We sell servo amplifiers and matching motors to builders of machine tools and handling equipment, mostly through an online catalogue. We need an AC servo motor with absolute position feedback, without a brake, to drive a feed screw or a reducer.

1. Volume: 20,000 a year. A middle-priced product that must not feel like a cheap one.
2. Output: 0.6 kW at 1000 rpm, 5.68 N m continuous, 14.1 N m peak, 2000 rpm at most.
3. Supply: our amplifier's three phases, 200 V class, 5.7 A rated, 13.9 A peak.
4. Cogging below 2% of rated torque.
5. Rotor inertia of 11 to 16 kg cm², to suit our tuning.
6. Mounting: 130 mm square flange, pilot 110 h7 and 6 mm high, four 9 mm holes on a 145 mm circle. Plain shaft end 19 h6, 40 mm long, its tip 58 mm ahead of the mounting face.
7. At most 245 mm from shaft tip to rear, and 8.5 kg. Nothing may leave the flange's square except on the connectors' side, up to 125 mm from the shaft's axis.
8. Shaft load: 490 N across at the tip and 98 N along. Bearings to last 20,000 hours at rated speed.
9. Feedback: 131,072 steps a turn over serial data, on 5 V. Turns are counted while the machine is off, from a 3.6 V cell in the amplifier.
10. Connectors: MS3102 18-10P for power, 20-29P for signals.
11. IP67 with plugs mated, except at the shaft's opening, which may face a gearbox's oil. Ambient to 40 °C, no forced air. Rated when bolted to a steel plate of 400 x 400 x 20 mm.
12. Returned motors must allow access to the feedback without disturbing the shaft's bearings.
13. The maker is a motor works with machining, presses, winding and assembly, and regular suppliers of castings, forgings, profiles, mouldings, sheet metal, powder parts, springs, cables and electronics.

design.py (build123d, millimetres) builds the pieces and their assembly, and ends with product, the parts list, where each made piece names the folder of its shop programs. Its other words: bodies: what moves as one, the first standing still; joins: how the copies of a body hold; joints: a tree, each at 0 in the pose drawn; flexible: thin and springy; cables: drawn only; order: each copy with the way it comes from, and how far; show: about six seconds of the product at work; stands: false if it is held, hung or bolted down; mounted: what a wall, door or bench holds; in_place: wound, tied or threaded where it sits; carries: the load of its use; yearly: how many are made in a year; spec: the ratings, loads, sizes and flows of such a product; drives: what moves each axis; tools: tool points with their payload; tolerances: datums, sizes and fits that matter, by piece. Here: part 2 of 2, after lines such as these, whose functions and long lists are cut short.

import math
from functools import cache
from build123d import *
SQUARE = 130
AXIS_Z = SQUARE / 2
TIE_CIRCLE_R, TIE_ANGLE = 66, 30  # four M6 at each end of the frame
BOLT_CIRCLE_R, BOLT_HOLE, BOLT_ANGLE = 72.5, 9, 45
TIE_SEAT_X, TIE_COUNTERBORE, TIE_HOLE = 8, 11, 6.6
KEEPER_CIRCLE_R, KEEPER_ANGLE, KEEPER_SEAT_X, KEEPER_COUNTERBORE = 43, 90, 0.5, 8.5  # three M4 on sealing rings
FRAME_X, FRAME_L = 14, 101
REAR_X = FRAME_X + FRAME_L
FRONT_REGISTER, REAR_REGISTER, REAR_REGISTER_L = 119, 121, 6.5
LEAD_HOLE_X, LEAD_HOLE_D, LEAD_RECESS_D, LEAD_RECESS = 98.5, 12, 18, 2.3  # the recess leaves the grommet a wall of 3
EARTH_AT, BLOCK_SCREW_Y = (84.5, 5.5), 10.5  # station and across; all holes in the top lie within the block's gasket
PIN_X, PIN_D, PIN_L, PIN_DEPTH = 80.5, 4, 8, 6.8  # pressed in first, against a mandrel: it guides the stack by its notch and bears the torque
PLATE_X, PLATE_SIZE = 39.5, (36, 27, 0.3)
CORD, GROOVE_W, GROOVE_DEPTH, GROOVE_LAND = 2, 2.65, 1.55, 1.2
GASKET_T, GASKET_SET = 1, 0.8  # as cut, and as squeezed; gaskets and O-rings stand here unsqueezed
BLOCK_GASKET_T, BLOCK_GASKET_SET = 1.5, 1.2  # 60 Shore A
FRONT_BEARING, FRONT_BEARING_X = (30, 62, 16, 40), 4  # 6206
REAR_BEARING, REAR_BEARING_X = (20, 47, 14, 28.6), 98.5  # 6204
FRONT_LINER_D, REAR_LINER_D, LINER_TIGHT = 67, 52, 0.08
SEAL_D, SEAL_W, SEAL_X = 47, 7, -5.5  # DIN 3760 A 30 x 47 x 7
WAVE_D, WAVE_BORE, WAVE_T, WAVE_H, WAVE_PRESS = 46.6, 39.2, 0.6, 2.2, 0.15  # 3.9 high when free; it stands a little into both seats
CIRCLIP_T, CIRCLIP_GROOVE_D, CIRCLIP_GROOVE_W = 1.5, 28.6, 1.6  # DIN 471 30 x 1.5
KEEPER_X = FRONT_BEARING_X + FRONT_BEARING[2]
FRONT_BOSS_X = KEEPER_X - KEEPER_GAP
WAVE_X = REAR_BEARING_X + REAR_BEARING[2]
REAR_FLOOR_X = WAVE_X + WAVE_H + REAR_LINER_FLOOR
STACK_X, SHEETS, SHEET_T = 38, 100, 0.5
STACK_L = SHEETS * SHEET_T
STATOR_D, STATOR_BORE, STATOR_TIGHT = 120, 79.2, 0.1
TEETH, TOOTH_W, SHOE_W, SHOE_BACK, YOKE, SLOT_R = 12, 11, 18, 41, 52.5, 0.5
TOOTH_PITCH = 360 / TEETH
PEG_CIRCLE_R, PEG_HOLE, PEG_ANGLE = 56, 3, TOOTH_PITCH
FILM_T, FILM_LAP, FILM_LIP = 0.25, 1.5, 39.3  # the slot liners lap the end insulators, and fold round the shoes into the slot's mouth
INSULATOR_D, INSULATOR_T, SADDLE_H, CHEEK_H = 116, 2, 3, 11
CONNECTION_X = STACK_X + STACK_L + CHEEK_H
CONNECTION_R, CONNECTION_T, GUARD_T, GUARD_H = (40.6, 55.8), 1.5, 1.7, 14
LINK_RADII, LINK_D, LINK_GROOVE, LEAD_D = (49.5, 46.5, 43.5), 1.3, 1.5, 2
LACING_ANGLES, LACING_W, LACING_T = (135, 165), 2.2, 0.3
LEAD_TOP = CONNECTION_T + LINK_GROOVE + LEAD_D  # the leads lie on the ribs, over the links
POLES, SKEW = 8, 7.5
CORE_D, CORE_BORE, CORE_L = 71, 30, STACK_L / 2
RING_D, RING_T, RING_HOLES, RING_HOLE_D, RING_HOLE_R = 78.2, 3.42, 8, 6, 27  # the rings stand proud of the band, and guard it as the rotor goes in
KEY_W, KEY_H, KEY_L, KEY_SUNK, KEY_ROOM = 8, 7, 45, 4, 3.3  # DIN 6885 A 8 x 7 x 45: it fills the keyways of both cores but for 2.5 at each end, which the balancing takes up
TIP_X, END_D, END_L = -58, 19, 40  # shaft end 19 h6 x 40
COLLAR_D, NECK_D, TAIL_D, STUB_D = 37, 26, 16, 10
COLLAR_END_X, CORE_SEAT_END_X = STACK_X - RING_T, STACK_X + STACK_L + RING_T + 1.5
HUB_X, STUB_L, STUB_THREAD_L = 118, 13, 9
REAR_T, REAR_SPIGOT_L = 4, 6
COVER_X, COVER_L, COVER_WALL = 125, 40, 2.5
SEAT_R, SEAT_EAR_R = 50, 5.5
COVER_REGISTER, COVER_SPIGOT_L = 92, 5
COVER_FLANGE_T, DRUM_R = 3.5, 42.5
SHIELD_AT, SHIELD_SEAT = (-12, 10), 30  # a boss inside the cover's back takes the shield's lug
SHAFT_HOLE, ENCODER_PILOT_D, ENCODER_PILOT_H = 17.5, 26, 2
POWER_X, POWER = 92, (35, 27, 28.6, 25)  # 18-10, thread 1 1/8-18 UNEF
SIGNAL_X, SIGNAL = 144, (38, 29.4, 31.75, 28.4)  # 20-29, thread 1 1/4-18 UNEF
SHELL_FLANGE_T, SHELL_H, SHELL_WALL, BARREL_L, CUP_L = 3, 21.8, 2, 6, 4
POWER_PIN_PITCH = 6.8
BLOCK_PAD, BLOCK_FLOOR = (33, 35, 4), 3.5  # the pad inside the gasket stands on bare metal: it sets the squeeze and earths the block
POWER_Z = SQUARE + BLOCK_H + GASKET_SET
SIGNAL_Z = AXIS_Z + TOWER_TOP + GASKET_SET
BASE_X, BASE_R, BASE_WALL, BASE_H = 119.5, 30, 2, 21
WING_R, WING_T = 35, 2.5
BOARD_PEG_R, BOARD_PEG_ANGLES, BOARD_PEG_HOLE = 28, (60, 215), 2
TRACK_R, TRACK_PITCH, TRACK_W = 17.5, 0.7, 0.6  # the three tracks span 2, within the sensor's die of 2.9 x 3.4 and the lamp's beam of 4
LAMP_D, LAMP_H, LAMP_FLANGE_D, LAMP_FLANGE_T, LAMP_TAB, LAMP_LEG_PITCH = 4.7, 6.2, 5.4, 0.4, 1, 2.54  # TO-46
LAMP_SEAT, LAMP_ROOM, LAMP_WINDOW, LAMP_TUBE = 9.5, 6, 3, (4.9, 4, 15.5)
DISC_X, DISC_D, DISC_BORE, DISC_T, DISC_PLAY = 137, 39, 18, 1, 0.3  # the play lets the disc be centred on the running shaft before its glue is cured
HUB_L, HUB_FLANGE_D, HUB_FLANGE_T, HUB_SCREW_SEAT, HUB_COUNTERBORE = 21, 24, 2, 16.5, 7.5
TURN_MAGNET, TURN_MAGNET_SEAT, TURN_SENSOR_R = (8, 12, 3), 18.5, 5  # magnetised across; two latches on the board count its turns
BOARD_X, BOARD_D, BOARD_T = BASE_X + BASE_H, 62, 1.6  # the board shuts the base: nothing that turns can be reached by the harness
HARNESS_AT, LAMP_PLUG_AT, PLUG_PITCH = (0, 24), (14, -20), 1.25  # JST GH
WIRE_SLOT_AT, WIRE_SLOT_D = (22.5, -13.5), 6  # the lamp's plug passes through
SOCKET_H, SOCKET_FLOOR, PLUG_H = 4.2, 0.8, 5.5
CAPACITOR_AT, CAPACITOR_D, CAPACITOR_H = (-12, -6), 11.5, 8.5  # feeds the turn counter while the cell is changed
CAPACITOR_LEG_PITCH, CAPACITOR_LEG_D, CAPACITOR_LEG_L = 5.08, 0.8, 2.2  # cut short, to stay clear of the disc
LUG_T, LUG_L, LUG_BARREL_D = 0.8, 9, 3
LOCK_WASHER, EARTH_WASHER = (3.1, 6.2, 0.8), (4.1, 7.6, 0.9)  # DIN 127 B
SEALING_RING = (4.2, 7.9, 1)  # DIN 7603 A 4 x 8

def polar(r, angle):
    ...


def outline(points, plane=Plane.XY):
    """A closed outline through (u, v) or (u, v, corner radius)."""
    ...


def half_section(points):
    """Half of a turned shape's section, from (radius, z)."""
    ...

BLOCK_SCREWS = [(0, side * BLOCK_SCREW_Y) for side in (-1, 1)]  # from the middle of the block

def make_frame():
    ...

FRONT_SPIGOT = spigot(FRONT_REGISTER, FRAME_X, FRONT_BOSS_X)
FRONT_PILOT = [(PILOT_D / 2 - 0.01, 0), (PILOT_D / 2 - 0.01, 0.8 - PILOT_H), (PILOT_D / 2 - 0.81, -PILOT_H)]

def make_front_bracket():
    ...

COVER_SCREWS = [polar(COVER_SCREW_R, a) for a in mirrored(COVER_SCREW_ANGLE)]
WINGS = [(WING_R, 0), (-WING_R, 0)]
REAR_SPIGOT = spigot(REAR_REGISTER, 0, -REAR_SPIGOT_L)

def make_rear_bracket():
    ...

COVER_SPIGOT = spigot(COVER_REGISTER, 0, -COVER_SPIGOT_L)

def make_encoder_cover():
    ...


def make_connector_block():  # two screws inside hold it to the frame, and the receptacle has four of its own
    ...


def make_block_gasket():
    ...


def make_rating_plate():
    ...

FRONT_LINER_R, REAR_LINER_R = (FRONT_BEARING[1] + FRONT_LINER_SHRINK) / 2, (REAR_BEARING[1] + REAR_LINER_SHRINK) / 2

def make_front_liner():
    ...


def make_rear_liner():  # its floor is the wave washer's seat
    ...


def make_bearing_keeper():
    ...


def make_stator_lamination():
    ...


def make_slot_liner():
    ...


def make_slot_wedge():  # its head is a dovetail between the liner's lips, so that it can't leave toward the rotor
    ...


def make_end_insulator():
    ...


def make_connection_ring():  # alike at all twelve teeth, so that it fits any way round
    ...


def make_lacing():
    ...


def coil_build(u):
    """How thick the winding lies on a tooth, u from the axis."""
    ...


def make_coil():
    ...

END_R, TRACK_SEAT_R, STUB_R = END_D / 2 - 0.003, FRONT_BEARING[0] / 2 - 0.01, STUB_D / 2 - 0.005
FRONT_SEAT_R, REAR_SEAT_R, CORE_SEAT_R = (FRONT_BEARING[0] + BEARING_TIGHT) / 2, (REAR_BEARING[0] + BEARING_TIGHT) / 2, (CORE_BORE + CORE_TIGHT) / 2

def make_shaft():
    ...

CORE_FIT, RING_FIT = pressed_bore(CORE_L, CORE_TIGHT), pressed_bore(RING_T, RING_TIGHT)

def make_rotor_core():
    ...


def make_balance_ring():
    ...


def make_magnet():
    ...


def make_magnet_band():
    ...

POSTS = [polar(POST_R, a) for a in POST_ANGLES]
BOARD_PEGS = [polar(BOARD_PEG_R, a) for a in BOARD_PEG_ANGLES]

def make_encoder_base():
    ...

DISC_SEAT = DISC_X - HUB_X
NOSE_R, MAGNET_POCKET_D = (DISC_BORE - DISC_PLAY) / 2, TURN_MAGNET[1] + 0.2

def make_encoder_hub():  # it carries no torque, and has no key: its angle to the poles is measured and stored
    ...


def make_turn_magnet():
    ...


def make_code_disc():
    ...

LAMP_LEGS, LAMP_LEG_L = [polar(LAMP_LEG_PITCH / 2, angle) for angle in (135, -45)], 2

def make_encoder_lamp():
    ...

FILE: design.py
def make_encoder_board():
    with BuildPart() as board:
        with BuildSketch():
            Circle(BOARD_D / 2)
            with Locations(*POSTS):
                Circle(1.6, mode=Mode.SUBTRACT)
            with Locations(*BOARD_PEGS):
                Circle(BOARD_PEG_HOLE / 2, mode=Mode.SUBTRACT)
            with Locations(WIRE_SLOT_AT):
                Circle(WIRE_SLOT_D / 2, mode=Mode.SUBTRACT)
            with Locations(CAPACITOR_AT):
                with GridLocations(CAPACITOR_LEG_PITCH, 0, 2, 1):
                    Circle(CAPACITOR_LEG_D / 2 + 0.15, mode=Mode.SUBTRACT)
        extrude(amount=BOARD_T)
    return board.part


def make_backup_capacitor():
    with BuildPart() as capacitor:
        Cylinder(CAPACITOR_D / 2, CAPACITOR_H, align=(Align.CENTER, Align.CENTER, Align.MIN))
        with GridLocations(CAPACITOR_LEG_PITCH, 0, 2, 1):
            Cylinder(CAPACITOR_LEG_D / 2, CAPACITOR_LEG_L, align=(Align.CENTER, Align.CENTER, Align.MAX))
    return capacitor.part


def plug_outline(ways, play=0.0):
    """A plug's body with its key."""
    with BuildSketch() as plug:
        Rectangle((ways + 1) * PLUG_PITCH + 2 * play, 2.4 + 2 * play)
        with Locations((0, 1.3)):
            Rectangle(1.5 + 2 * play, 0.6 + 2 * play)
    return plug.face()


def make_board_socket(ways):
    with BuildPart() as socket:
        Box((ways - 1) * PLUG_PITCH + 4.5, 4.25, SOCKET_H, align=(Align.CENTER, Align.CENTER, Align.MIN))
        extrude(Pos(Z=SOCKET_FLOOR) * plug_outline(ways, 0.02), SOCKET_H, mode=Mode.SUBTRACT)
    return socket.part


def make_wire_plug(ways):
    with BuildPart() as plug:
        extrude(plug_outline(ways), PLUG_H)
    return plug.part


# ---------------------------------------------------------------- receptacles

# On the pins' face the letters run clockwise from the key, which stands at -x: in insert 18-10, between D and A
POWER_PINS = {name: (i * POWER_PIN_PITCH / 2, j * POWER_PIN_PITCH / 2) for name, i, j in (("A", -1, 1), ("B", 1, 1), ("C", 1, -1), ("D", -1, -1))}
SIGNAL_PINS = dict(zip("ABCDEFGHJKLMNPRST", [*[polar(9.2, 180 - k * 360 / 11) for k in range(11)], *[polar(4.6, 144 - k * 72) for k in range(5)], (0, 0)]))
THREAD_FROM, THREAD_PITCH, THREAD_TURNS = SHELL_FLANGE_T + 1.5, 25.4 / 18, 10


def make_receptacle_shell(flange, pitch, thread, barrel):
    r, bore = thread / 2, thread / 2 - SHELL_WALL
    turn = ((0.7, 0), (0, 0.4), (0, 0.6))
    rings = [(r - deep, THREAD_FROM + (k + share) * THREAD_PITCH) for k in range(THREAD_TURNS) for deep, share in turn]
    with BuildPart() as shell:
        with BuildSketch():
            RectangleRounded(flange, flange, 4)
            Circle(barrel / 2 - 1.5, mode=Mode.SUBTRACT)
            with GridLocations(pitch, pitch, 2, 2):
                Circle(1.6, mode=Mode.SUBTRACT)
        extrude(amount=SHELL_FLANGE_T)
        chamfer(shell.faces().sort_by(Axis.Z)[-1].outer_wire().edges(), 0.4)
        revolve(half_section([
            (barrel / 2 - 1.5, -BARREL_L), (barrel / 2, -BARREL_L), (barrel / 2, 1), (r - 0.7, 1), *rings, (r - 0.7, THREAD_FROM + THREAD_TURNS * THREAD_PITCH),
            (r - 0.7, SHELL_H, 0.4), (bore, SHELL_H, 0.4), (bore, BARREL_L), (barrel / 2 - 1.5, BARREL_L),
        ]), Axis.Z)
        with Locations((-bore, 0, BARREL_L)):  # the key that clocks the plug
            Box(2, 1.6, SHELL_H - BARREL_L - 2, align=(Align.CENTER, Align.CENTER, Align.MIN))
    return shell.part


def make_receptacle_insert(barrel, pins, d):
    with BuildPart() as insert:
        Cylinder(barrel / 2 - 1.5, 2 * BARREL_L)
        with Locations(*pins.values()):
            Hole(d / 2)
    return insert.part


def make_contact(d, tip):
    with BuildPart() as contact:  # a pin with a solder cup behind it
        revolve(half_section([(0, -BARREL_L - CUP_L), (d / 2 + 0.3, -BARREL_L - CUP_L), (d / 2 + 0.3, -BARREL_L), (d / 2, -BARREL_L), (d / 2, tip, d / 2 - 0.1), (0, tip)]), Axis.Z)
    return contact.part


def make_flange_gasket(flange, pitch, thread, barrel):
    with BuildPart() as gasket:
        with BuildSketch():
            RectangleRounded(flange, flange, 4)
            Circle(barrel / 2 + 0.3, mode=Mode.SUBTRACT)
            with GridLocations(pitch, pitch, 2, 2):
                Circle(1.7, mode=Mode.SUBTRACT)
        extrude(amount=GASKET_T)
    return gasket.part


# ---------------------------------------------------------------- standard parts


def make_cap_screw(d, length):  # ISO 4762
    head, key = {3: (5.5, 2.5), 4: (7, 3), 6: (10, 5)}[d]
    with BuildPart() as screw:
        revolve(half_section([(0, -length), (0.38 * d, -length), (d / 2, 0.12 * d - length), (d / 2, 0), (head / 2, 0), (head / 2, 0.9 * d), (0.45 * head, d), (0, d)]), Axis.Z)
        with BuildSketch(Plane.XY.offset(d)):
            RegularPolygon(key / 2, 6, major_radius=False)
        extrude(amount=-0.55 * d, mode=Mode.SUBTRACT)
    return screw.part


def make_pan_screw(d, length, point=0.36):  # ISO 7045; with a long point, ISO 7049
    with BuildPart() as screw:
        revolve(half_section([(0, -length), (max(d / 2 - point, 0.3), -length), (d / 2, point - length), (d / 2, 0), (2.75, 0), (2.75, 2.4, 1.3), (0, 2.4)]), Axis.Z)
        with BuildSketch(Plane.XY.offset(2.4)):
            Rectangle(3, 0.7)
            Rectangle(0.7, 3)
        extrude(amount=-1.3, mode=Mode.SUBTRACT)
    return screw.part


def make_washer(bore, outside, thickness, slit=0):
    with BuildPart() as washer:
        with BuildSketch():
            Circle(outside / 2)
            Circle(bore / 2, mode=Mode.SUBTRACT)
            if slit:  # a spring washer, pressed flat
                Rectangle(outside, slit, align=(Align.MIN, Align.CENTER), mode=Mode.SUBTRACT)
        extrude(amount=thickness)
    return washer.part


def make_grommet():  # 12 x 8, for a wall of 3
    bore, groove, rim = 4, LEAD_HOLE_D / 2, 8
    with BuildPart() as grommet:
        revolve(half_section([(bore, 2, 0.4), (rim, 2, 0.8), (rim, 0, 0.8), (groove, 0), (groove, -3), (rim, -3, 0.8), (rim, -5, 0.8), (bore, -5, 0.4)]), Axis.Z)
    return grommet.part


def make_dowel_pin():  # ISO 2338
    with BuildPart() as pin:
        Cylinder(PIN_D / 2, PIN_L, align=(Align.CENTER, Align.CENTER, Align.MIN))
        chamfer(pin.edges().filter_by(GeomType.CIRCLE), 0.4)
    return pin.part


def make_parallel_key():
    with BuildPart() as key:
        with BuildSketch():
            SlotOverall(KEY_L, KEY_W)
        extrude(amount=KEY_H)
        chamfer(key.faces().filter_by(Plane.XY).edges(), 0.3)
    return key.part


def make_inner_ring(bore, outside, width, shoulder):
    with BuildPart() as ring:
        revolve(half_section([(bore / 2, 0, 1), (shoulder / 2, 0), (shoulder / 2, width), (bore / 2, width, 1)]), Axis.Z)
        with Locations((0, 0, width / 2)):  # the raceway
            Torus((bore + outside) / 4, 0.15 * (outside - bore) + 0.05, mode=Mode.SUBTRACT)
    return ring.part


def make_outer_ring(bore, outside, width, shoulder):
    inside, land = shoulder / 2 + 0.05, outside / 2 - 0.16 * (outside - bore)
    with BuildPart() as ring:
        revolve(half_section([(inside, 0.3), (land, 0.3), (land, 0), (outside / 2, 0, 1), (outside / 2, width, 1), (land, width), (land, width - 0.3), (inside, width - 0.3)]), Axis.Z)
        with Locations((0, 0, width / 2)):  # the row of balls
            Torus((bore + outside) / 4, 0.15 * (outside - bore))
    return ring.part


def make_oil_seal():  # fitted with its lip and spring toward the driven machine's oil
    r, room = FRONT_BEARING[0] / 2, (SEAL_D - FRONT_BEARING[0]) / 2
    case = [(0.93, 0), (1, 0.1), (1, 0.9), (0.93, 1), (0.76, 1), (0.72, 0.95), (0.72, 0.28)]
    lip = [(0.3, 0.28), (0.25, 0.42), (0.3, 0.56), (0.3, 0.76), (0.36, 0.8), (0.36, 0.88), (0.3, 0.95), (0.23, 0.95), (0, 0.72), (0.205, 0.28), (0.22, 0)]
    with BuildPart() as seal:
        with BuildSketch(Plane.XZ):
            add(outline([(r + a * room, b * SEAL_W) for a, b in case] + [(r + a * SEAL_W, b * SEAL_W) for a, b in lip]))
            with Locations((r + 0.34 * SEAL_W, 0.66 * SEAL_W)):
                Circle(0.07 * SEAL_W)  # the garter spring
        revolve(axis=Axis.Z)
    return seal.part


def make_wave_washer():
    wave = (WAVE_H - WAVE_T) / 2 + WAVE_PRESS
    rim = lambda d: Edge.make_spline([(*polar(d / 2, a), wave + wave * math.cos(math.radians(3 * a))) for a in range(0, 360, 10)], periodic=True)
    with BuildPart() as washer:
        extrude(Face.make_surface_from_curves(rim(WAVE_BORE), rim(WAVE_D)), amount=WAVE_T, dir=(0, 0, 1))
    return washer.part


def make_circlip():
    inner, back, lug, wide, gap = CIRCLIP_GROOVE_D / 2, 3.5, 5, 4, 4.2
    with BuildPart() as ring:
        with BuildSketch() as flat:
            with Locations((0, 0.2 * back)):
                Circle(inner + 0.8 * back)
            with Locations((0, -0.6 * inner)):
                Rectangle(gap + 2 * wide, inner + lug, align=(Align.CENTER, Align.MAX))
            Circle(inner + lug, mode=Mode.INTERSECT)
            Circle(inner, mode=Mode.SUBTRACT)
            Rectangle(gap, inner + 2 * lug, align=(Align.CENTER, Align.MAX), mode=Mode.SUBTRACT)
            fillet(flat.vertices(), 0.5)
            with Locations((0, 2.5 - inner - lug)):
                with GridLocations(gap + wide, 0, 2, 1):
                    Circle(1, mode=Mode.SUBTRACT)  # for the pliers
        extrude(amount=CIRCLIP_T)
    return ring.part


def ring_bore(register):
    """The O-ring that is stretched a little into a spigot's groove."""
    return register - 2 * CORD


def make_o_ring(register):
    with BuildPart() as ring:
        Torus((ring_bore(register) + CORD) / 2, CORD / 2)
    return ring.part


def make_ring_lug(screw):
    with BuildPart() as lug:
        with BuildSketch():
            Circle(screw * 0.9)
            Rectangle(LUG_L - 1, 2.4, align=(Align.MIN, Align.CENTER))
            Circle(screw / 2 + 0.15, mode=Mode.SUBTRACT)
        extrude(amount=LUG_T)
        with BuildSketch(Plane.YZ.offset(LUG_L)):
            with Locations((0, LUG_BARREL_D / 2 + 0.1)):
                Circle(LUG_BARREL_D / 2)
        extrude(amount=-4.5)
    return lug.part


# ---------------------------------------------------------------- assembly


def at(x, turn=0, over=False):
    """On the motor's axis at station x, turned about it; over: turned end for end about its own x."""
    return Plane(origin=(x, 0, AXIS_Z), x_dir=(0, 1, 0), z_dir=(1, 0, 0)).location * Rot(Z=turn) * Rot(X=180 * over)


def spot(x, r, angle):
    return [x, polar(r, angle)[0], AXIS_Z + polar(r, angle)[1]]


KEY_ANGLE = 90
ROWS_X = (STACK_X + CORE_L / 2, STACK_X + 1.5 * CORE_L)
GROOVE_MIDDLE = GROOVE_LAND + GROOVE_W / 2
BOARD_TOP_X, LAMP_X = BOARD_X + BOARD_T, BASE_X + LAMP_SEAT - LAMP_FLANGE_T

if __name__ == "__main__":
    lamination, insulator, slot_liner, coil = make_stator_lamination(), make_end_insulator(), make_slot_liner(), make_coil()
    slot_wedge, lacing = make_slot_wedge(), make_lacing()
    core, magnet, balance_ring = make_rotor_core(), make_magnet(), make_balance_ring()
    tie_screw, keeper_screw, cover_screw, base_screw = make_cap_screw(6, 16), make_cap_screw(4, 25), make_cap_screw(4, 10), make_cap_screw(3, 8)
    block_screw, receptacle_screw, board_screw = make_cap_screw(4, 10), make_pan_screw(3, 10), make_pan_screw(2.9, 9.5, 2.3)
    sealing_ring, lock_washer = make_washer(*SEALING_RING), make_washer(*LOCK_WASHER, slit=0.3)
    power_contact, signal_contact = make_contact(2.4, SHELL_H - 1.5), make_contact(1.6, SHELL_H - 6)
    ties = [Pos(polar(TIE_CIRCLE_R, TIE_ANGLE + 90 * k)) for k in range(4)]
    keepers = [at(KEEPER_SEAT_X, KEEPER_ANGLE + 120 * k, over=True) * Pos(KEEPER_CIRCLE_R, 0) for k in range(3)]
    earth, shield = Pos(*EARTH_AT, SQUARE), at(COVER_X + SHIELD_SEAT) * Pos(SHIELD_AT) * Rot(Y=180)
    power, signal = Pos(POWER_X, 0, POWER_Z), Pos(SIGNAL_X, 0, SIGNAL_Z)
    flange_holes = [unit * Pos(Z=SHELL_FLANGE_T) * place for unit, pitch in ((power, POWER[1]), (signal, SIGNAL[1])) for place in GridLocations(pitch, pitch, 2, 2)]
    assembly = Compound(children=[
        at(FRAME_X) * make_frame(),  # Frame-1
        at(0) * make_front_bracket(),  # Front bracket-1
        at(REAR_X) * make_rear_bracket(),  # Rear bracket-1
        at(COVER_X) * make_encoder_cover(),  # Encoder cover-1
        Pos(POWER_X, 0, SQUARE) * make_connector_block(),  # Connector block-1
        Pos(PLATE_X, 0, SQUARE) * make_rating_plate(),  # Rating plate-1
        *[at(TIE_SEAT_X) * place * Rot(X=180) * tie_screw for place in ties],  # Tie screw, thread lock
        *[at(REAR_X + REAR_T) * place * tie_screw for place in ties],  # Tie screw, thread lock
        *[at(COVER_X + COVER_FLANGE_T) * Pos(p) * cover_screw for p in COVER_SCREWS],  # Cover screw, thread lock
        at(FRAME_X + GROOVE_MIDDLE) * make_o_ring(FRONT_REGISTER),  # Front O-ring-1
        at(REAR_X - GROOVE_MIDDLE) * make_o_ring(REAR_REGISTER),  # Rear O-ring-1
        at(COVER_X - GROOVE_MIDDLE) * make_o_ring(COVER_REGISTER),  # Cover O-ring-1
        *[at(STACK_X + k * SHEET_T) * lamination for k in range(SHEETS)],  # Stator lamination
        *[at(STACK_X - FILM_LAP, (k + 0.5) * TOOTH_PITCH) * slot_liner for k in range(TEETH)],  # Slot liner
        at(STACK_X, 2 * PEG_ANGLE, over=True) * insulator,  # End insulator-1
        at(STACK_X + STACK_L) * insulator,  # End insulator-2
        *[at(STACK_X + CORE_L, k * TOOTH_PITCH) * coil for k in range(TEETH)],  # Stator coil
        *[at(STACK_X - FILM_LAP, (k + 0.5) * TOOTH_PITCH) * slot_wedge for k in range(TEETH)],  # Slot wedge
        at(CONNECTION_X) * make_connection_ring(),  # Connection ring-1
        *[at(CONNECTION_X, angle) * lacing for angle in LACING_ANGLES],  # Lead lacing
        Pos(PIN_X, 0, SQUARE - PIN_DEPTH) * make_dowel_pin(),  # Stator pin-1
        Pos(LEAD_HOLE_X, 0, SQUARE - LEAD_RECESS) * make_grommet(),  # Lead grommet-1
        at(0, KEY_ANGLE) * make_shaft(),  # Shaft-1
        Pos(STACK_X + CORE_L, 0, AXIS_Z + CORE_BORE / 2 - KEY_SUNK) * make_parallel_key(),  # Rotor key-1
        at(STACK_X, KEY_ANGLE) * core,  # Rotor core-1
        at(STACK_X + STACK_L, KEY_ANGLE, over=True) * core,  # Rotor core-2
        *[at(x, KEY_ANGLE + way * SKEW / 2 + k * 360 / POLES) * magnet for x, way in zip(ROWS_X, (1, -1)) for k in range(POLES)],  # Rotor magnet
        at(STACK_X + CORE_L) * make_magnet_band(),  # Magnet band-1
        at(COLLAR_END_X) * balance_ring,  # Balance ring-1
        at(STACK_X + STACK_L) * balance_ring,  # Balance ring-2
        at(FRONT_BEARING_X) * make_front_liner(),  # Front bearing liner-1
        at(FRONT_BEARING_X) * make_inner_ring(*FRONT_BEARING),  # Front bearing inner ring-1
        at(FRONT_BEARING_X) * make_outer_ring(*FRONT_BEARING),  # Front bearing outer ring-1
        at(FRONT_BEARING_X - CIRCLIP_T) * make_circlip(),  # Circlip-1
        at(KEEPER_X) * make_bearing_keeper(),  # Bearing keeper-1
        *[place * sealing_ring for place in keepers],  # Sealing ring
        *[place * Pos(Z=SEALING_RING[2]) * keeper_screw for place in keepers],  # Keeper screw, thread lock
        at(SEAL_X + SEAL_W, over=True) * make_oil_seal(),  # Oil seal-1
        at(REAR_FLOOR_X, over=True) * make_rear_liner(),  # Rear bearing liner-1
        at(REAR_BEARING_X) * make_inner_ring(*REAR_BEARING),  # Rear bearing inner ring-1
        at(REAR_BEARING_X) * make_outer_ring(*REAR_BEARING),  # Rear bearing outer ring-1
        at(WAVE_X - WAVE_PRESS) * make_wave_washer(),  # Wave washer-1
        at(BASE_X) * make_encoder_base(),  # Encoder base-1
        *[at(BASE_X + WING_T) * Pos(p) * base_screw for p in WINGS],  # Base screw, thread lock
        shield * Rot(Z=90) * make_ring_lug(3),  # Shield lug-1
        shield * Pos(Z=LUG_T) * make_cap_screw(3, 6),  # Shield screw, thread lock-1
        at(LAMP_X) * Pos(TRACK_R, 0) * make_encoder_lamp(),  # Encoder lamp-1
        at(HUB_X) * make_encoder_hub(),  # Encoder hub-1
        at(DISC_X) * make_code_disc(),  # Code disc-1
        at(HUB_X + TURN_MAGNET_SEAT) * make_turn_magnet(),  # Turn magnet-1
        at(HUB_X + HUB_SCREW_SEAT) * make_cap_screw(4, 10),  # Hub screw, thread lock-1
        at(BOARD_X) * make_encoder_board(),  # Encoder board-1
        *[at(BOARD_TOP_X) * Pos(p) * board_screw for p in POSTS],  # Board screw
        at(BOARD_TOP_X) * Pos(HARNESS_AT) * make_board_socket(6),  # Harness socket-1
        at(BOARD_TOP_X + SOCKET_FLOOR) * Pos(HARNESS_AT) * make_wire_plug(6),  # Harness plug-1
        at(BOARD_TOP_X) * Pos(LAMP_PLUG_AT) * make_board_socket(2),  # Lamp socket-1
        at(BOARD_TOP_X + SOCKET_FLOOR) * Pos(LAMP_PLUG_AT) * make_wire_plug(2),  # Lamp plug-1
        at(BOARD_TOP_X) * Pos(CAPACITOR_AT) * make_backup_capacitor(),  # Backup capacitor-1
        earth * Rot(Z=-90) * make_ring_lug(4),  # Earth lug-1
        earth * Pos(Z=LUG_T) * make_washer(*EARTH_WASHER, slit=0.3),  # Earth washer-1
        earth * Pos(Z=LUG_T + EARTH_WASHER[2]) * make_cap_screw(4, 6),  # Earth screw-1
        Pos(POWER_X, 0, SQUARE - (BLOCK_GASKET_T - BLOCK_GASKET_SET) / 2) * make_block_gasket(),  # Block gasket-1
        *[Pos(POWER_X, y, SQUARE + BLOCK_FLOOR) * block_screw for _, y in BLOCK_SCREWS],  # Block screw, thread lock
        power * Pos(Z=-(GASKET_T + GASKET_SET) / 2) * make_flange_gasket(*POWER),  # Power gasket-1
        power * make_receptacle_shell(*POWER),  # Power receptacle shell-1
        power * make_receptacle_insert(POWER[3], POWER_PINS, 2.4),  # Power receptacle insert-1
        *[power * Pos(p) * power_contact for p in POWER_PINS.values()],  # Power contact
        signal * Pos(Z=-(GASKET_T + GASKET_SET) / 2) * make_flange_gasket(*SIGNAL),  # Signal gasket-1
        signal * make_receptacle_shell(*SIGNAL),  # Signal receptacle shell-1
        signal * make_receptacle_insert(SIGNAL[3], SIGNAL_PINS, 1.6),  # Signal receptacle insert-1
        *[signal * Pos(p) * signal_contact for p in SIGNAL_PINS.values()],  # Signal contact
        *[place * lock_washer for place in flange_holes],  # Lock washer
        *[place * Pos(Z=LOCK_WASHER[2]) * receptacle_screw for place in flange_holes],  # Receptacle screw
    ])


# ---------------------------------------------------------------- wiring

FORWARD, BACK, UP, DOWN = [-1, 0, 0], [1, 0, 0], [0, 0, 1], [0, 0, -1]
BEND = 3.25  # radius of a wire's bends, in diameters
LINK_X, LEAD_X = CONNECTION_X + CONNECTION_T + LINK_GROOVE / 2, CONNECTION_X + LEAD_TOP - LEAD_D / 2
PHASES = tuple(zip((240, 210, 180), LINK_RADII, ("red", "white", "blue")))  # U, V, W, which run forward, anticlockwise seen from the load: first coil, radius of the links, colour
END_ANGLE = 3  # a coil starts this far to one side of its middle, and finishes as far to the other


def wire(d, colour, *corners):
    """A wire that is bent round its corners."""
    corners = [Vector(corner) for corner in corners]
    ways = [(b - a).normalized() for a, b in zip(corners, corners[1:])]
    points = [(corners[0], ways[0])]
    for corner, come, go in zip(corners[1:], ways, ways[1:]):
        turn, inward, radius = math.radians(come.get_angle(go)), come.cross(go).cross(come).normalized(), BEND * d
        start, steps = corner - come * radius * math.tan(turn / 2), math.ceil(turn / math.radians(30))
        for angle in [turn * k / steps for k in range(steps + 1)] if turn > math.radians(15) else [turn / 2]:
            point = start + (come * math.sin(angle) + inward * (1 - math.cos(angle))) * radius
            if (point - points[-1][0]).length > 0.1:
                points.append((point, come * math.cos(angle) + inward * math.sin(angle)))
    points.append((corners[-1], ways[-1]))
    return {"d": d, "finish": f"{colour} plastic", "through": [["stator", [round(v, 3) for v in p], [round(v, 3) for v in way]] for p, way in points]}


def coil_end(r, angle):
    """A wire end on the rear crown of a coil."""
    return spot(STACK_X + STACK_L + SADDLE_H + coil_build(r), r, angle)


def round_ring(x, r, first, last):
    """Corners round the connection ring, from one angle to another."""
    steps = math.ceil(abs(last - first) / 8)
    return [spot(x, r, first + (last - first) * k / steps) for k in range(steps + 1)]


def link(r, first, last):
    """A sleeved link in its groove, clockwise from one coil's end to another's."""
    return wire(LINK_D, "amber", coil_end(r, first + 1), *round_ring(LINK_X, r, first, last), coil_end(r, last - 1))


def power_cup(name):
    return [POWER_X + POWER_PINS[name][0], POWER_PINS[name][1], POWER_Z - BARREL_L - CUP_L]


def signal_cup(name):
    return [SIGNAL_X + SIGNAL_PINS[name][0], SIGNAL_PINS[name][1], SIGNAL_Z - BARREL_L - CUP_L]


# Each power wire has a loop of 35 in the block, which is drawn out to solder the receptacle: its corners from the middle of the block's foot
GROMMET_X, GROMMET_Y = LEAD_HOLE_X + 1.1, {"A": -2.1, "B": 0, "C": 2.1}
LOOPS = {
    "A": [(*POWER_PINS["A"], 11), (-4, 2.5, 7.5), (-6.5, -0.5, 5), (-22, -17, 2), (5, -8.5, 17), (GROMMET_X - POWER_X, GROMMET_Y["A"], 0.5)],
    "B": [(*POWER_PINS["B"], 9.5), (2.5, -2, 3.5), (9.5, -16, 9.5), (17, 7.5, 18.5), (9.5, 2.5, 3.5), (GROMMET_X - POWER_X, GROMMET_Y["B"], -1)],
    "C": [(*POWER_PINS["C"], 5), (-11, -6, 6), (-10.5, 9.5, 16.5), (2, 6, 7.5), (3.5, 4, 4), (GROMMET_X - POWER_X, GROMMET_Y["C"], -0.5)],
    "D": [(*POWER_PINS["D"], 9), (5.5, 11.5, -7.5), (12, -9, 13), (-1, -10, 11), (-5, -11, 8), (EARTH_AT[0] - POWER_X, -8, LUG_BARREL_D / 2 + 0.1)],
}
# From the grommet onto the connection ring, as (station, across, above the axis)
DROPS = {
    "A": [(GROMMET_X, GROMMET_Y["A"], 58.7), (103, -3, 54), (104.5, -11.5, 50)],
    "B": [(GROMMET_X, GROMMET_Y["B"], 59.6), (104.5, -1, 53.5), (105, -11.5, 47.5)],
    "C": [(GROMMET_X, GROMMET_Y["C"], 60.6), (103, 1.5, 53), (103.5, -10, 46.5)],
}


def loop(pin):
    return [power_cup(pin), *[(POWER_X + x, y, SQUARE + z) for x, y, z in LOOPS[pin]]]


def phase_lead(pin, angle, r, colour):
    drop = [(x, y, AXIS_Z + z) for x, y, z in DROPS[pin]]
    return wire(LEAD_D, colour, *loop(pin), *drop, *round_ring(LEAD_X, r, 120, angle), coil_end(r, angle + END_ANGLE))


def earth_wire():
    return wire(LEAD_D, "green", *loop("D"), (EARTH_AT[0], EARTH_AT[1] - LUG_L, SQUARE + LUG_BARREL_D / 2 + 0.1))


PLUG_TOP_X = BOARD_TOP_X + SOCKET_FLOOR + PLUG_H
LOOP_X, LOOP_DOWN = (152, 159.5), 9


def harness_wire(way, pin, colour):
    """Down behind the board and up into the tower: slack to reach the plug with the cover held aside."""
    y, z, cup = HARNESS_AT[0] + (way - 2.5) * PLUG_PITCH, AXIS_Z + HARNESS_AT[1], signal_cup(pin)
    return wire(1, colour, (PLUG_TOP_X, y, z), (LOOP_X[0], y, z), (LOOP_X[0], y, AXIS_Z - LOOP_DOWN), (LOOP_X[1], y, AXIS_Z - LOOP_DOWN), (LOOP_X[1], y, z + 2), (*cup[:2], cup[2] - 9), cup)


def lamp_wire(k, colour):
    """Out through the window of the lamp's tube, past the disc, and through the board to its plug."""
    y, z, side, low = TRACK_R + LAMP_LEGS[k][0], AXIS_Z + LAMP_LEGS[k][1], (k - 0.5) * PLUG_PITCH, BASE_X + BASE_WALL + 2
    slot, plug = ((across + side, AXIS_Z + up) for across, up in (WIRE_SLOT_AT, LAMP_PLUG_AT))
    return wire(0.7, colour, (LAMP_X - LAMP_LEG_L, y, z), (low, y, z), (low, y, AXIS_Z - 7), (low, *slot), (LOOP_X[0], *slot), (LOOP_X[0], *plug), (PLUG_TOP_X, *plug))


def shield_wire():
    x, y, z, cup = COVER_X + SHIELD_SEAT - LUG_BARREL_D / 2 - 0.1, SHIELD_AT[0], AXIS_Z + SHIELD_AT[1] + LUG_L, signal_cup("J")
    return wire(1, "green", (x, y, z), (x, y, z + 8), (*cup[:2], cup[2] - 9), cup)


def copies(name, count, first=1):
    return [f"{name}-{k}" for k in range(first, first + count)]


def put(names, way, travel):
    return {"put": [names] if isinstance(names, str) else names, "from": way, "travel": travel}


def made(folder, material, finish):
    return {"folder": folder, "material": material, "finish": finish}


def bought(name, material, finish, grams, **more):
    return {"bought": name, "material": material, "finish": finish, "grams": grams, **more}


POWER_UNIT = "box receptacle MS3102A18-10P, 4 pins, 23 A, 500 V"
SIGNAL_UNIT = "box receptacle MS3102A20-29P, 17 pins, 13 A, 500 V"
FRONT_UNIT = "deep groove ball bearing 6206-2RS C3, 30 x 62 x 16"
REAR_UNIT = "deep groove ball bearing 6204-2RS C3, 20 x 47 x 14"
GENERAL = "ISO 2768-mK"
LAMINATIONS, COILS, SLOT_LINERS, MAGNETS = copies("Stator lamination", SHEETS), copies("Stator coil", TEETH), copies("Slot liner", TEETH), copies("Rotor magnet", 2 * POLES)
WEDGES, LACINGS = copies("Slot wedge", TEETH), copies("Lead lacing", len(LACING_ANGLES))
POWER_PARTS = ["Power receptacle shell-1", "Power receptacle insert-1", *copies("Power contact", len(POWER_PINS))]

SIGNAL_PARTS = ["Signal receptacle shell-1", "Signal receptacle insert-1", *copies("Signal contact", len(SIGNAL_PINS))]

product = {
    "name": "AC servo motor, 0.6 kW, 130 mm flange, with absolute encoder",
    "yearly": 20000,
    "pieces": {
        "Frame": made("frame", "aluminium 6063-T6", "black paint"),
        "Front bracket": made("front_bracket", "aluminium A380", "black paint"),  # mounting face and pilot stay bare
        "Rear bracket": made("rear_bracket", "aluminium A380", "black paint"),
        "Encoder cover": made("encoder_cover", "aluminium A380", "black paint"),
        "Connector block": made("connector_block", "aluminium A380", "black paint"),
        "Rating plate": made("rating_plate", "aluminium 1050-H14", "aluminium"),
        "Block gasket": made("block_gasket", "rubber NBR", "black rubber"),
        "Stator lamination": made("stator_lamination", "electrical steel M400-50A", "grey steel"),
        "Slot liner": {**made("slot_liner", "PET", "white plastic"), "flexible": True},
        "End insulator": made("end_insulator", "PBT-GF30 V0", "#e6dfc8 plastic"),
        "Slot wedge": made("slot_wedge", "PBT-GF30 V0", "#e6dfc8 plastic"),
        "Connection ring": made("connection_ring", "PBT-GF30 V0", "#e6dfc8 plastic"),
        "Shaft": made("shaft", "steel C45", "bright steel"),
        "Rotor core": made("rotor_core", "sintered steel", "grey steel"),
        "Balance ring": made("balance_ring", "stainless steel 304", "stainless steel"),
        "Front bearing liner": made("front_liner", "structural steel S355", "bright steel"),
        "Rear bearing liner": made("rear_liner", "structural steel S355", "bright steel"),
        "Bearing keeper": made("bearing_keeper", "structural steel S355", "zinc steel"),
        "Encoder base": made("encoder_base", "PPS-GF40", "black plastic"),
        "Encoder hub": made("encoder_hub", "aluminium 6061-T6", "aluminium"),
        "Encoder board": made("encoder_board", "FR4", "green plastic"),
        "Stator coil": bought("enamelled copper winding wire 0.95 mm, class F, 47 turns on the tooth, 200 V 5.7 A", "copper", "copper", 47),  # only the wire is bought: the maker winds and varnishes it
        "Lead lacing": bought("braided polyester lacing tape 2.2 x 0.3, class F", "fabric", "white plastic", 0.1),
        "Rotor magnet": bought("arc magnet NdFeB N38SH, nickel plated, 26 x 24.8 x 3.3", "neodymium magnet", "nickel", 12.8),
        "Magnet band": bought("glass fibre banding tape 0.2 mm, with epoxy", "glass fibre", "#d8c98a plastic", 4.4),  # only the tape is bought: the maker winds and cures it
        "Rotor key": bought("parallel key DIN6885 A 8 x 7 x 45, steel C45", "steel C45", "bright steel", 19),
        "Stator pin": {"bought": f"ISO2338 {PIN_D}x{PIN_L}"},
        "Front bearing inner ring": bought(FRONT_UNIT, "bearing steel 100Cr6", "bright steel", 60),
        "Front bearing outer ring": bought(FRONT_UNIT, "bearing steel 100Cr6", "bright steel", 140),
        "Rear bearing inner ring": bought(REAR_UNIT, "bearing steel 100Cr6", "bright steel", 31),
        "Rear bearing outer ring": bought(REAR_UNIT, "bearing steel 100Cr6", "bright steel", 75),
        "Circlip": bought("shaft circlip DIN 471 30 x 1.5, groove 28.6 x 1.6", "spring steel", "blackened spring steel", 3.2),
        "Wave washer": bought("wave spring washer for bearing 6204, 46.6 x 39.2 x 0.6, 3.9 free, 90 N at 2.2", "spring steel", "bright steel", 2.3, flexible=True),
        "Oil seal": bought("rotary shaft seal 30 x 47 x 7, type A, nbr", "rubber", "black rubber", 15.8),
        "Front O-ring": {"bought": f"ORING {ring_bore(FRONT_REGISTER)}x{CORD}"},
        "Rear O-ring": {"bought": f"ORING {ring_bore(REAR_REGISTER)}x{CORD}"},
        "Cover O-ring": {"bought": f"ORING {ring_bore(COVER_REGISTER)}x{CORD}"},
        "Tie screw, thread lock": {"bought": "ISO4762 M6x16", "finish": "blackened steel"},
        "Keeper screw, thread lock": {"bought": "ISO4762 M4x25", "finish": "blackened steel"},
        "Cover screw, thread lock": {"bought": "ISO4762 M4x10", "finish": "blackened steel"},
        "Hub screw, thread lock": {"bought": "ISO4762 M4x10", "finish": "stainless steel"},  # A4, which leaves the magnet its field
        "Earth screw": {"bought": "ISO4762 M4x6", "finish": "zinc steel"},
        "Shield screw, thread lock": {"bought": "ISO4762 M3x6", "finish": "zinc steel"},
        "Base screw, thread lock": {"bought": "ISO4762 M3x8"},
        "Block screw, thread lock": {"bought": "ISO4762 M4x10", "finish": "blackened steel"},
        "Receptacle screw": {"bought": "ISO7045 M3x10", "finish": "zinc steel"},
        "Board screw": {"bought": "TAPPING 2.9x9.5"},
        "Lock washer": bought("spring lock washer M3, DIN 127 B, 3.1 x 6.2 x 0.8", "spring steel", "zinc steel", 0.1),
        "Earth washer": bought("spring lock washer M4, DIN 127 B, 4.1 x 7.6 x 0.9", "spring steel", "zinc steel", 0.2),
        "Sealing ring": bought("flat sealing ring DIN 7603 A 4 x 8 x 1, aluminium, for M4", "aluminium", "aluminium", 0.1),
        "Lead grommet": bought("silicone grommet for a 12 mm hole, 12 x 8, 3 mm panel", "silicone", "black rubber", 1, flexible=True),
        "Code disc": bought("vernier code disc for iC-PN3924, chrome on glass, 39 x 18 x 1, 1024, 1023 and 992 lines", "glass", "clear", 2.4),
        "Turn magnet": bought("ring magnet 12 x 8 x 3, magnetised across, neodymium N35SH", "neodymium magnet", "nickel", 1.4),
        "Encoder lamp": bought("infrared LED iC-TL85, 850 nm, with collimating lens, TO-46, 1.5 V 20 mA", "glass", "nickel", 0.3),
        "Harness socket": bought("board socket JST GH BM06B, 6 ways, 1 A", "PA6", "white plastic", 0.3),
        "Harness plug": bought("latching plug JST GHR-06V, 6 ways, 1 A", "PBT", "white plastic", 0.2),
        "Lamp socket": bought("board socket JST GH BM02B, 2 ways, 1 A", "PA6", "white plastic", 0.2),
        "Lamp plug": bought("latching plug JST GHR-02V, 2 ways, 1 A", "PBT", "white plastic", 0.1),
        "Backup capacitor": bought("double-layer capacitor 0.1 F, 5.5 V, for 85 C, 11.5 x 8.5, leads 5.08 apart", "aluminium", "black plastic", 1.7),
        "Earth lug": bought("bare ring terminal 1.25 mm2, M4", "copper, tinned", "tin", 0.6),
        "Shield lug": bought("bare ring terminal 0.5 mm2, M3", "copper, tinned", "tin", 0.4),
        "Power receptacle shell": bought(POWER_UNIT, "aluminium", "#2f3020 paint", 16),
        "Power receptacle insert": bought(POWER_UNIT, "bakelite", "black plastic", 7),
        "Power contact": bought(POWER_UNIT, "brass", "silver", 1.3),
        "Signal receptacle shell": bought(SIGNAL_UNIT, "aluminium", "#2f3020 paint", 19),
        "Signal receptacle insert": bought(SIGNAL_UNIT, "bakelite", "black plastic", 9),
        "Signal contact": bought(SIGNAL_UNIT, "brass", "silver", 0.5),
        "Power gasket": bought("flange gasket MS52000 for shell size 18, 1 mm", "rubber NBR", "black rubber", 0.8),
        "Signal gasket": bought("flange gasket MS52000 for shell size 20, 1 mm", "rubber NBR", "black rubber", 0.9),
    },
    "bodies": {
        "stator": ["Frame-1"],
        "rotor": ["Shaft-1", "Rotor key-1", *copies("Rotor core", 2), *MAGNETS, "Magnet band-1", *copies("Balance ring", 2), "Circlip-1",
                  "Front bearing inner ring-1", "Rear bearing inner ring-1", "Encoder hub-1", "Code disc-1", "Turn magnet-1", "Hub screw, thread lock-1"],
    },
    "joins": [
        *[[a, b, "weld"] for a, b in zip(LAMINATIONS, LAMINATIONS[1:])],  # laser seams along three of the notches
        *[[sheet, "Frame-1", "press"] for sheet in LAMINATIONS],  # the frame is shrunk on, with retaining compound; its seat's band lies under size, so that it grips when hot
        ["Stator pin-1", "Frame-1", "press"], ["Lead grommet-1", "Frame-1", "snap"],  # the grommet is folded in and springs open
        ["End insulator-1", LAMINATIONS[0], "glue"], ["End insulator-2", LAMINATIONS[-1], "glue"],  # by the winding's varnish
        *[[liner, coil, "glue"] for liner, coil in zip(SLOT_LINERS, COILS)],
        *[[wedge, liner, "glue"] for wedge, liner in zip(WEDGES, SLOT_LINERS)], ["Connection ring-1", "End insulator-2", "glue"],
        *[[lacing, "Connection ring-1", "tie"] for lacing in LACINGS],
        *[[coil, insulator, "tie"] for coil in COILS for insulator in copies("End insulator", 2)],
        *[[name, "Shaft-1", "press"] for name in (*copies("Rotor core", 2), *copies("Balance ring", 2), "Front bearing inner ring-1", "Rear bearing inner ring-1")],
        *[[magnet, f"Rotor core-{1 + k // POLES}", "glue"] for k, magnet in enumerate(MAGNETS)],
        ["Magnet band-1", MAGNETS[0], "tie"],  # it is wound round all sixteen
        ["Circlip-1", "Shaft-1", "snap"],
        ["Front bearing liner-1", "Front bracket-1", "press"], ["Rear bearing liner-1", "Rear bracket-1", "press"], ["Oil seal-1", "Front bracket-1", "press"],
        ["Code disc-1", "Encoder hub-1", "glue"], ["Encoder lamp-1", "Encoder base-1", "glue"], ["Turn magnet-1", "Encoder hub-1", "glue"],  # elastic bonds, for the brittle parts
        ["Harness socket-1", "Encoder board-1", "solder"], ["Lamp socket-1", "Encoder board-1", "solder"], ["Backup capacitor-1", "Encoder board-1", "solder"],
        ["Harness plug-1", "Harness socket-1", "press"], ["Lamp plug-1", "Lamp socket-1", "press"],  # each also has a latch
        ["Rating plate-1", "Frame-1", "glue"],
    ],
    "joints": [{"name": "shaft", "type": "hinge", "on": "stator", "moves": "rotor", "at": [0, 0, AXIS_Z], "axis": BACK}],
    "drives": [{"joint": "shaft", "by": [COILS[0], MAGNETS[0]], "rated": 5.68, "peak": 14.1, "speed": 12000, "brake": False}],
    "tools": [{"on": "Shaft-1", "at": [TIP_X, 0, AXIS_Z], "payload_kg": 50}],
    # Motor rail: the amplifier's three phases, 200 V, 5.7 A rated and 13.9 A peak, on power pins A, B, C; 1.25 mm2 leads, laced to the connection
    #   ring, to the first coil of U, V and W; four coils in series a phase, joined in a star. Pin D is earth, on a screw of its own in the frame,
    #   on bare metal. The block is earthed through its pad, the receptacle through its screws. Fuses and overload protection are the amplifier's.
    # Encoder rail: the amplifier's 5 V, 0.1 A, on signal pins H and G; RS-485 data on C and D; all through the harness plug to the encoder
    #   board, whose sensor feeds the lamp with 20 mA. Pin J grounds the cable's shield inside the cover, which so comes off at the plug.
    # Backup rail: the amplifier's 3.6 V cell on T and S, about 15 uA, of which 5 leak through the backup capacitor. It feeds the turn counter alone; sensor, lamp and line driver are then dead.
    #   The capacitor, behind a diode and 1 kilohm on the encoder board, takes over while the cell is changed.
    # The motor has no brake. The stop button opens the contactor ahead of the amplifier, in the machine's cabinet.
    "cables": [
        *[phase_lead(pin, *phase) for pin, phase in zip("ABC", PHASES)],
        earth_wire(),
        *[link(r, first - 90 * k - END_ANGLE, first - 90 * (k + 1) + END_ANGLE) for first, r, _ in PHASES for k in range(3)],
        *[link(r, first - 270 - END_ANGLE, first - 270 - TOOTH_PITCH - END_ANGLE) for first, r, _ in PHASES[:-1]],  # the star point, from finish to finish
        *[harness_wire(way, pin, colour) for way, (pin, colour) in enumerate(zip("HGSTCD", ("red", "black", "grey", "orange", "blue", "white")))],
        shield_wire(),
        lamp_wire(0, "red"), lamp_wire(1, "black"),
    ],
    "order": [
        {"group": "stator", "steps": [
            {"put": LAMINATIONS[:1]}, *[put(sheet, BACK, 5) for sheet in LAMINATIONS[1:]],
            put(SLOT_LINERS, BACK, 54), put("End insulator-1", FORWARD, 10), put("End insulator-2", BACK, 10),
            {"put": COILS, "in_place": "wound"}, put(WEDGES, BACK, 69), put("Connection ring-1", BACK, 10),
            {"put": LACINGS, "in_place": "tied"},  # over the links and leads; then the stator is varnished and flash tested
        ]},
        {"group": "rotor", "steps": [
            {"put": ["Shaft-1"]}, put("Balance ring-1", BACK, 105), put("Rotor key-1", UP, 40), put("Rotor core-1", BACK, 100), put("Rotor core-2", BACK, 80), put("Balance ring-2", BACK, 55),
            *[put(magnet, [0, *polar(1, KEY_ANGLE + (SKEW if k < POLES else -SKEW) / 2 + k * 360 / POLES)], 15) for k, magnet in enumerate(MAGNETS)],
            {"put": ["Magnet band-1"], "in_place": "wound"},  # then the rotor is balanced with putty in the rings' holes and magnetised
            put(["Rear bearing inner ring-1", "Rear bearing outer ring-1"], BACK, 45),
        ]},
        {"group": "front end", "steps": [
            {"put": ["Front bracket-1"]}, put("Front bearing liner-1", BACK, 20), put(["Front bearing inner ring-1", "Front bearing outer ring-1"], BACK, 20),
            put("Bearing keeper-1", BACK, 10), put(copies("Sealing ring", 3), FORWARD, 10), put(copies("Keeper screw, thread lock", 3), FORWARD, 35), put("Front O-ring-1", BACK, 15),
        ]},
        {"group": "rotor with front end", "steps": [{"put": ["@rotor"]}, put("@front end", FORWARD, 90), put("Circlip-1", FORWARD, 70)]},
        {"group": "rear end", "steps": [{"put": ["Rear bracket-1"]}, put("Rear bearing liner-1", FORWARD, 25), put("Wave washer-1", FORWARD, 25), put("Rear O-ring-1", FORWARD, 25)]},
        {"group": "encoder base", "steps": [{"put": ["Encoder base-1"]}, put("Encoder lamp-1", FORWARD, 25)]},
        {"group": "hub", "steps": [{"put": ["Encoder hub-1"]}, put("Turn magnet-1", BACK, 10)]},
        {"group": "board", "steps": [{"put": ["Encoder board-1"]}, put(["Harness socket-1", "Lamp socket-1", "Backup capacitor-1"], BACK, 10)]},
        {"group": "cover", "steps": [
            {"put": ["Encoder cover-1"]}, put("Cover O-ring-1", FORWARD, 10),
            put("Signal gasket-1", UP, 10), put(SIGNAL_PARTS, UP, 15), put(copies("Lock washer", 4, 5), UP, 25), put(copies("Receptacle screw", 4, 5), UP, 30),
            put("Shield lug-1", FORWARD, 45), put("Shield screw, thread lock-1", FORWARD, 50),
        ]},
        {"put": ["Frame-1"]}, put("Stator pin-1", UP, 12), put("@stator", BACK, 94), put("Lead grommet-1", UP, 10),
        # The power wiring is finished while both ends of the frame are open
        put("Earth lug-1", UP, 10), put("Earth washer-1", UP, 10), put("Earth screw-1", UP, 12), put("Block gasket-1", UP, 10), put("Connector block-1", UP, 15),
        put(copies("Block screw, thread lock", 2), UP, 35),
        put("Power gasket-1", UP, 10), put(POWER_PARTS, UP, 15), put(copies("Lock washer", 4), UP, 25), put(copies("Receptacle screw", 4), UP, 30),
        # The rotor is held by its two centre holes, and the frame rides over it on the fixture's slide
        put("@rotor with front end", FORWARD, 125), put(copies("Tie screw, thread lock", 4), FORWARD, 30),
        put("@rear end", BACK, 45), put(copies("Tie screw, thread lock", 4, 5), BACK, 25), put("Oil seal-1", FORWARD, 65),
        put("@encoder base", BACK, 25), put(copies("Base screw, thread lock", 2), BACK, 30), put("@hub", BACK, 25), put("Hub screw, thread lock-1", BACK, 20),
        # The disc is centred on the turning shaft, until its main track runs true within 0.003 under a microscope; then its glue is cured by UV
        put("Code disc-1", BACK, 10), put("@board", BACK, 15), put(copies("Board screw", 3), BACK, 15), put(["Harness plug-1", "Lamp plug-1"], BACK, 10),
        put("@cover", BACK, 35), put(copies("Cover screw, thread lock", 4), BACK, 50),
        # The shaft is turned against a reference encoder, then locked by current: the board stores the tracks' phases, the error over a turn and the angle to the poles
        put("Rating plate-1", UP, 10),
    ],
    "show": [
        {"move": {"shaft": 90}, "seconds": 0.8}, {"move": {"shaft": -180}, "seconds": 1.2},
        {"move": {"shaft": 1080}, "seconds": 2.5, "steady": True}, {"move": {"shaft": 0}, "seconds": 1.5},
    ],
    "stands": False,
    "mounted": ["Front bracket-1"],
    "carries": [{"on": ["Shaft-1"], "newtons": 490}],
    "spec": {
        "grams": 7200, "size": [224, SQUARE, 174], "volts": 200, "watts": 600, "rpm": 2000, "ambient": 40,
        "ip": 67,  # with sealed plugs mated, and but for the shaft's opening
        "mates": [["Front bracket-1", f"PCD {2 * BOLT_CIRCLE_R:g}"]],
        "loads": [{"on": "Shaft-1", "newtons": 490, "way": DOWN, "at": [TIP_X + 5, 0, AXIS_Z]}, {"on": "Shaft-1", "newtons": 98, "way": BACK, "at": [TIP_X, 0, AXIS_Z]}, {"joint": "shaft", "newton_metres": 14.1}],
    },
    "tolerances": {
        "Frame": {"general": GENERAL, "datums": [[0, SQUARE / 2 - 2, 0], [0, -FRONT_REGISTER / 2, 10]], "features": [
            {"at": [0, -FRONT_REGISTER / 2, 10], "size": "H7"}, {"at": [0, -STATOR_D / 2, STACK_X], "size": [-0.035, 0], "position": 0.04, "ra": 1.6},
            {"at": [0, -REAR_REGISTER / 2, FRAME_L - 3], "size": "H7", "position": 0.04, "ra": 1.6}, {"at": [0, SQUARE / 2 - 2, FRAME_L], "place": 0.04}]},
        "Front bracket": {"general": GENERAL, "datums": [[SQUARE / 2 - 2, 0, FRAME_X], [FRONT_SPIGOT[0][0], 0, FRAME_X + 0.6]], "features": [
            {"at": [FRONT_SPIGOT[0][0], 0, FRAME_X + 0.6], "size": "js6"}, {"at": [FRONT_LINER_D / 2, 0, 12], "size": "H7", "position": 0.025},
            {"at": [FRONT_PILOT[0][0], 0, -3], "size": [-0.015, 0.02], "position": 0.04}, {"at": [SEAL_D / 2, 0, -2], "size": "H8", "position": 0.05},
            {"at": [FRONT_LINER_D / 2 - 2, 0, FRONT_BEARING_X], "place": 0.02}, {"at": [0, KEEPER_CIRCLE_R - 4, FRONT_BOSS_X], "place": 0.02}]},
        "Rear bracket": {"general": GENERAL, "datums": [[SQUARE / 2 - 2, 0, 0], [REAR_SPIGOT[0][0], 0, -0.6]], "features": [
            {"at": [REAR_SPIGOT[0][0], 0, -0.6], "size": "js6"}, {"at": [REAR_LINER_D / 2, 0, -8], "size": "H7", "position": 0.025}, {"at": [ENCODER_PILOT_D / 2, 0, 3], "size": "H8", "position": 0.025},
            {"at": [0, -BASE_R, BASE_X - REAR_X], "place": 0.05}, {"at": [0, -COVER_REGISTER / 2, COVER_X - REAR_X - 3], "size": "H7"}]},
        "Encoder cover": {"general": GENERAL, "datums": [[0, 2 - SEAT_R, 0], [0, -COVER_SPIGOT[0][0], -0.6]], "features": [
            {"at": [0, -COVER_SPIGOT[0][0], -0.6], "size": "js7"}, {"at": [0, -COVER_SPIGOT[2][0], -GROOVE_MIDDLE], "size": "h9"}]},
        "Connector block": {"general": GENERAL, "datums": [[0, BLOCK_PAD[1] / 2 - 2, 0]], "features": [{"at": [0, BLOCK_PAD[1] / 2 + 2, BLOCK_GASKET_SET], "place": 0.05}]},
        "Front bearing liner": {"general": GENERAL, "features": [
            {"at": [FRONT_LINER_R, 0, 8], "size": "H6", "position": 0.02, "ra": 0.8}, {"at": [(FRONT_LINER_D + LINER_TIGHT) / 2, 0, 8], "size": "js6"}]},
        "Rear bearing liner": {"general": GENERAL, "features": [
            {"at": [REAR_LINER_R, 0, 8], "size": "H6", "position": 0.02, "ra": 0.8}, {"at": [(REAR_LINER_D + LINER_TIGHT) / 2, 0, 8], "size": "js6"}]},
        "Shaft": {"general": GENERAL, "datums": [[COLLAR_D / 2 - 1.5, 0, KEEPER_X], [FRONT_SEAT_R, 0, 10]], "features": [
            *[{"at": [r, 0, x], "size": "js5", "position": 0.015, "ra": 0.4} for r, x in ((FRONT_SEAT_R, 10), (REAR_SEAT_R, REAR_BEARING_X + 7), (STUB_R, HUB_X + 7))],
            {"at": [END_R, 0, TIP_X + 20], "size": [-0.007, 0.006], "position": 0.02, "ra": 0.8}, {"at": [-CORE_SEAT_R, 0, STACK_X + CORE_L], "size": "js5", "position": 0.02},
            {"at": [TAIL_D / 2 - 1, 0, HUB_X], "place": 0.08}]},
        "Rotor core": {"features": [{"at": [-CORE_BORE / 2, 0, CORE_L / 2], "size": "H6"}]},
        "Balance ring": {"features": [{"at": [RING_FIT[1][0], 0, RING_T / 2], "size": "H6"}]},
        "Encoder hub": {"general": GENERAL, "datums": [[TAIL_D / 2 - 1, 0, 0], [STUB_D / 2, 0, 7]], "features": [
            {"at": [STUB_D / 2, 0, 7], "size": "H7"}, {"at": [NOSE_R, 0, DISC_SEAT + 0.7], "size": "h9", "position": 0.05}, {"at": [HUB_FLANGE_D / 2 - 1, 0, DISC_SEAT], "place": 0.05}]},
    },
}
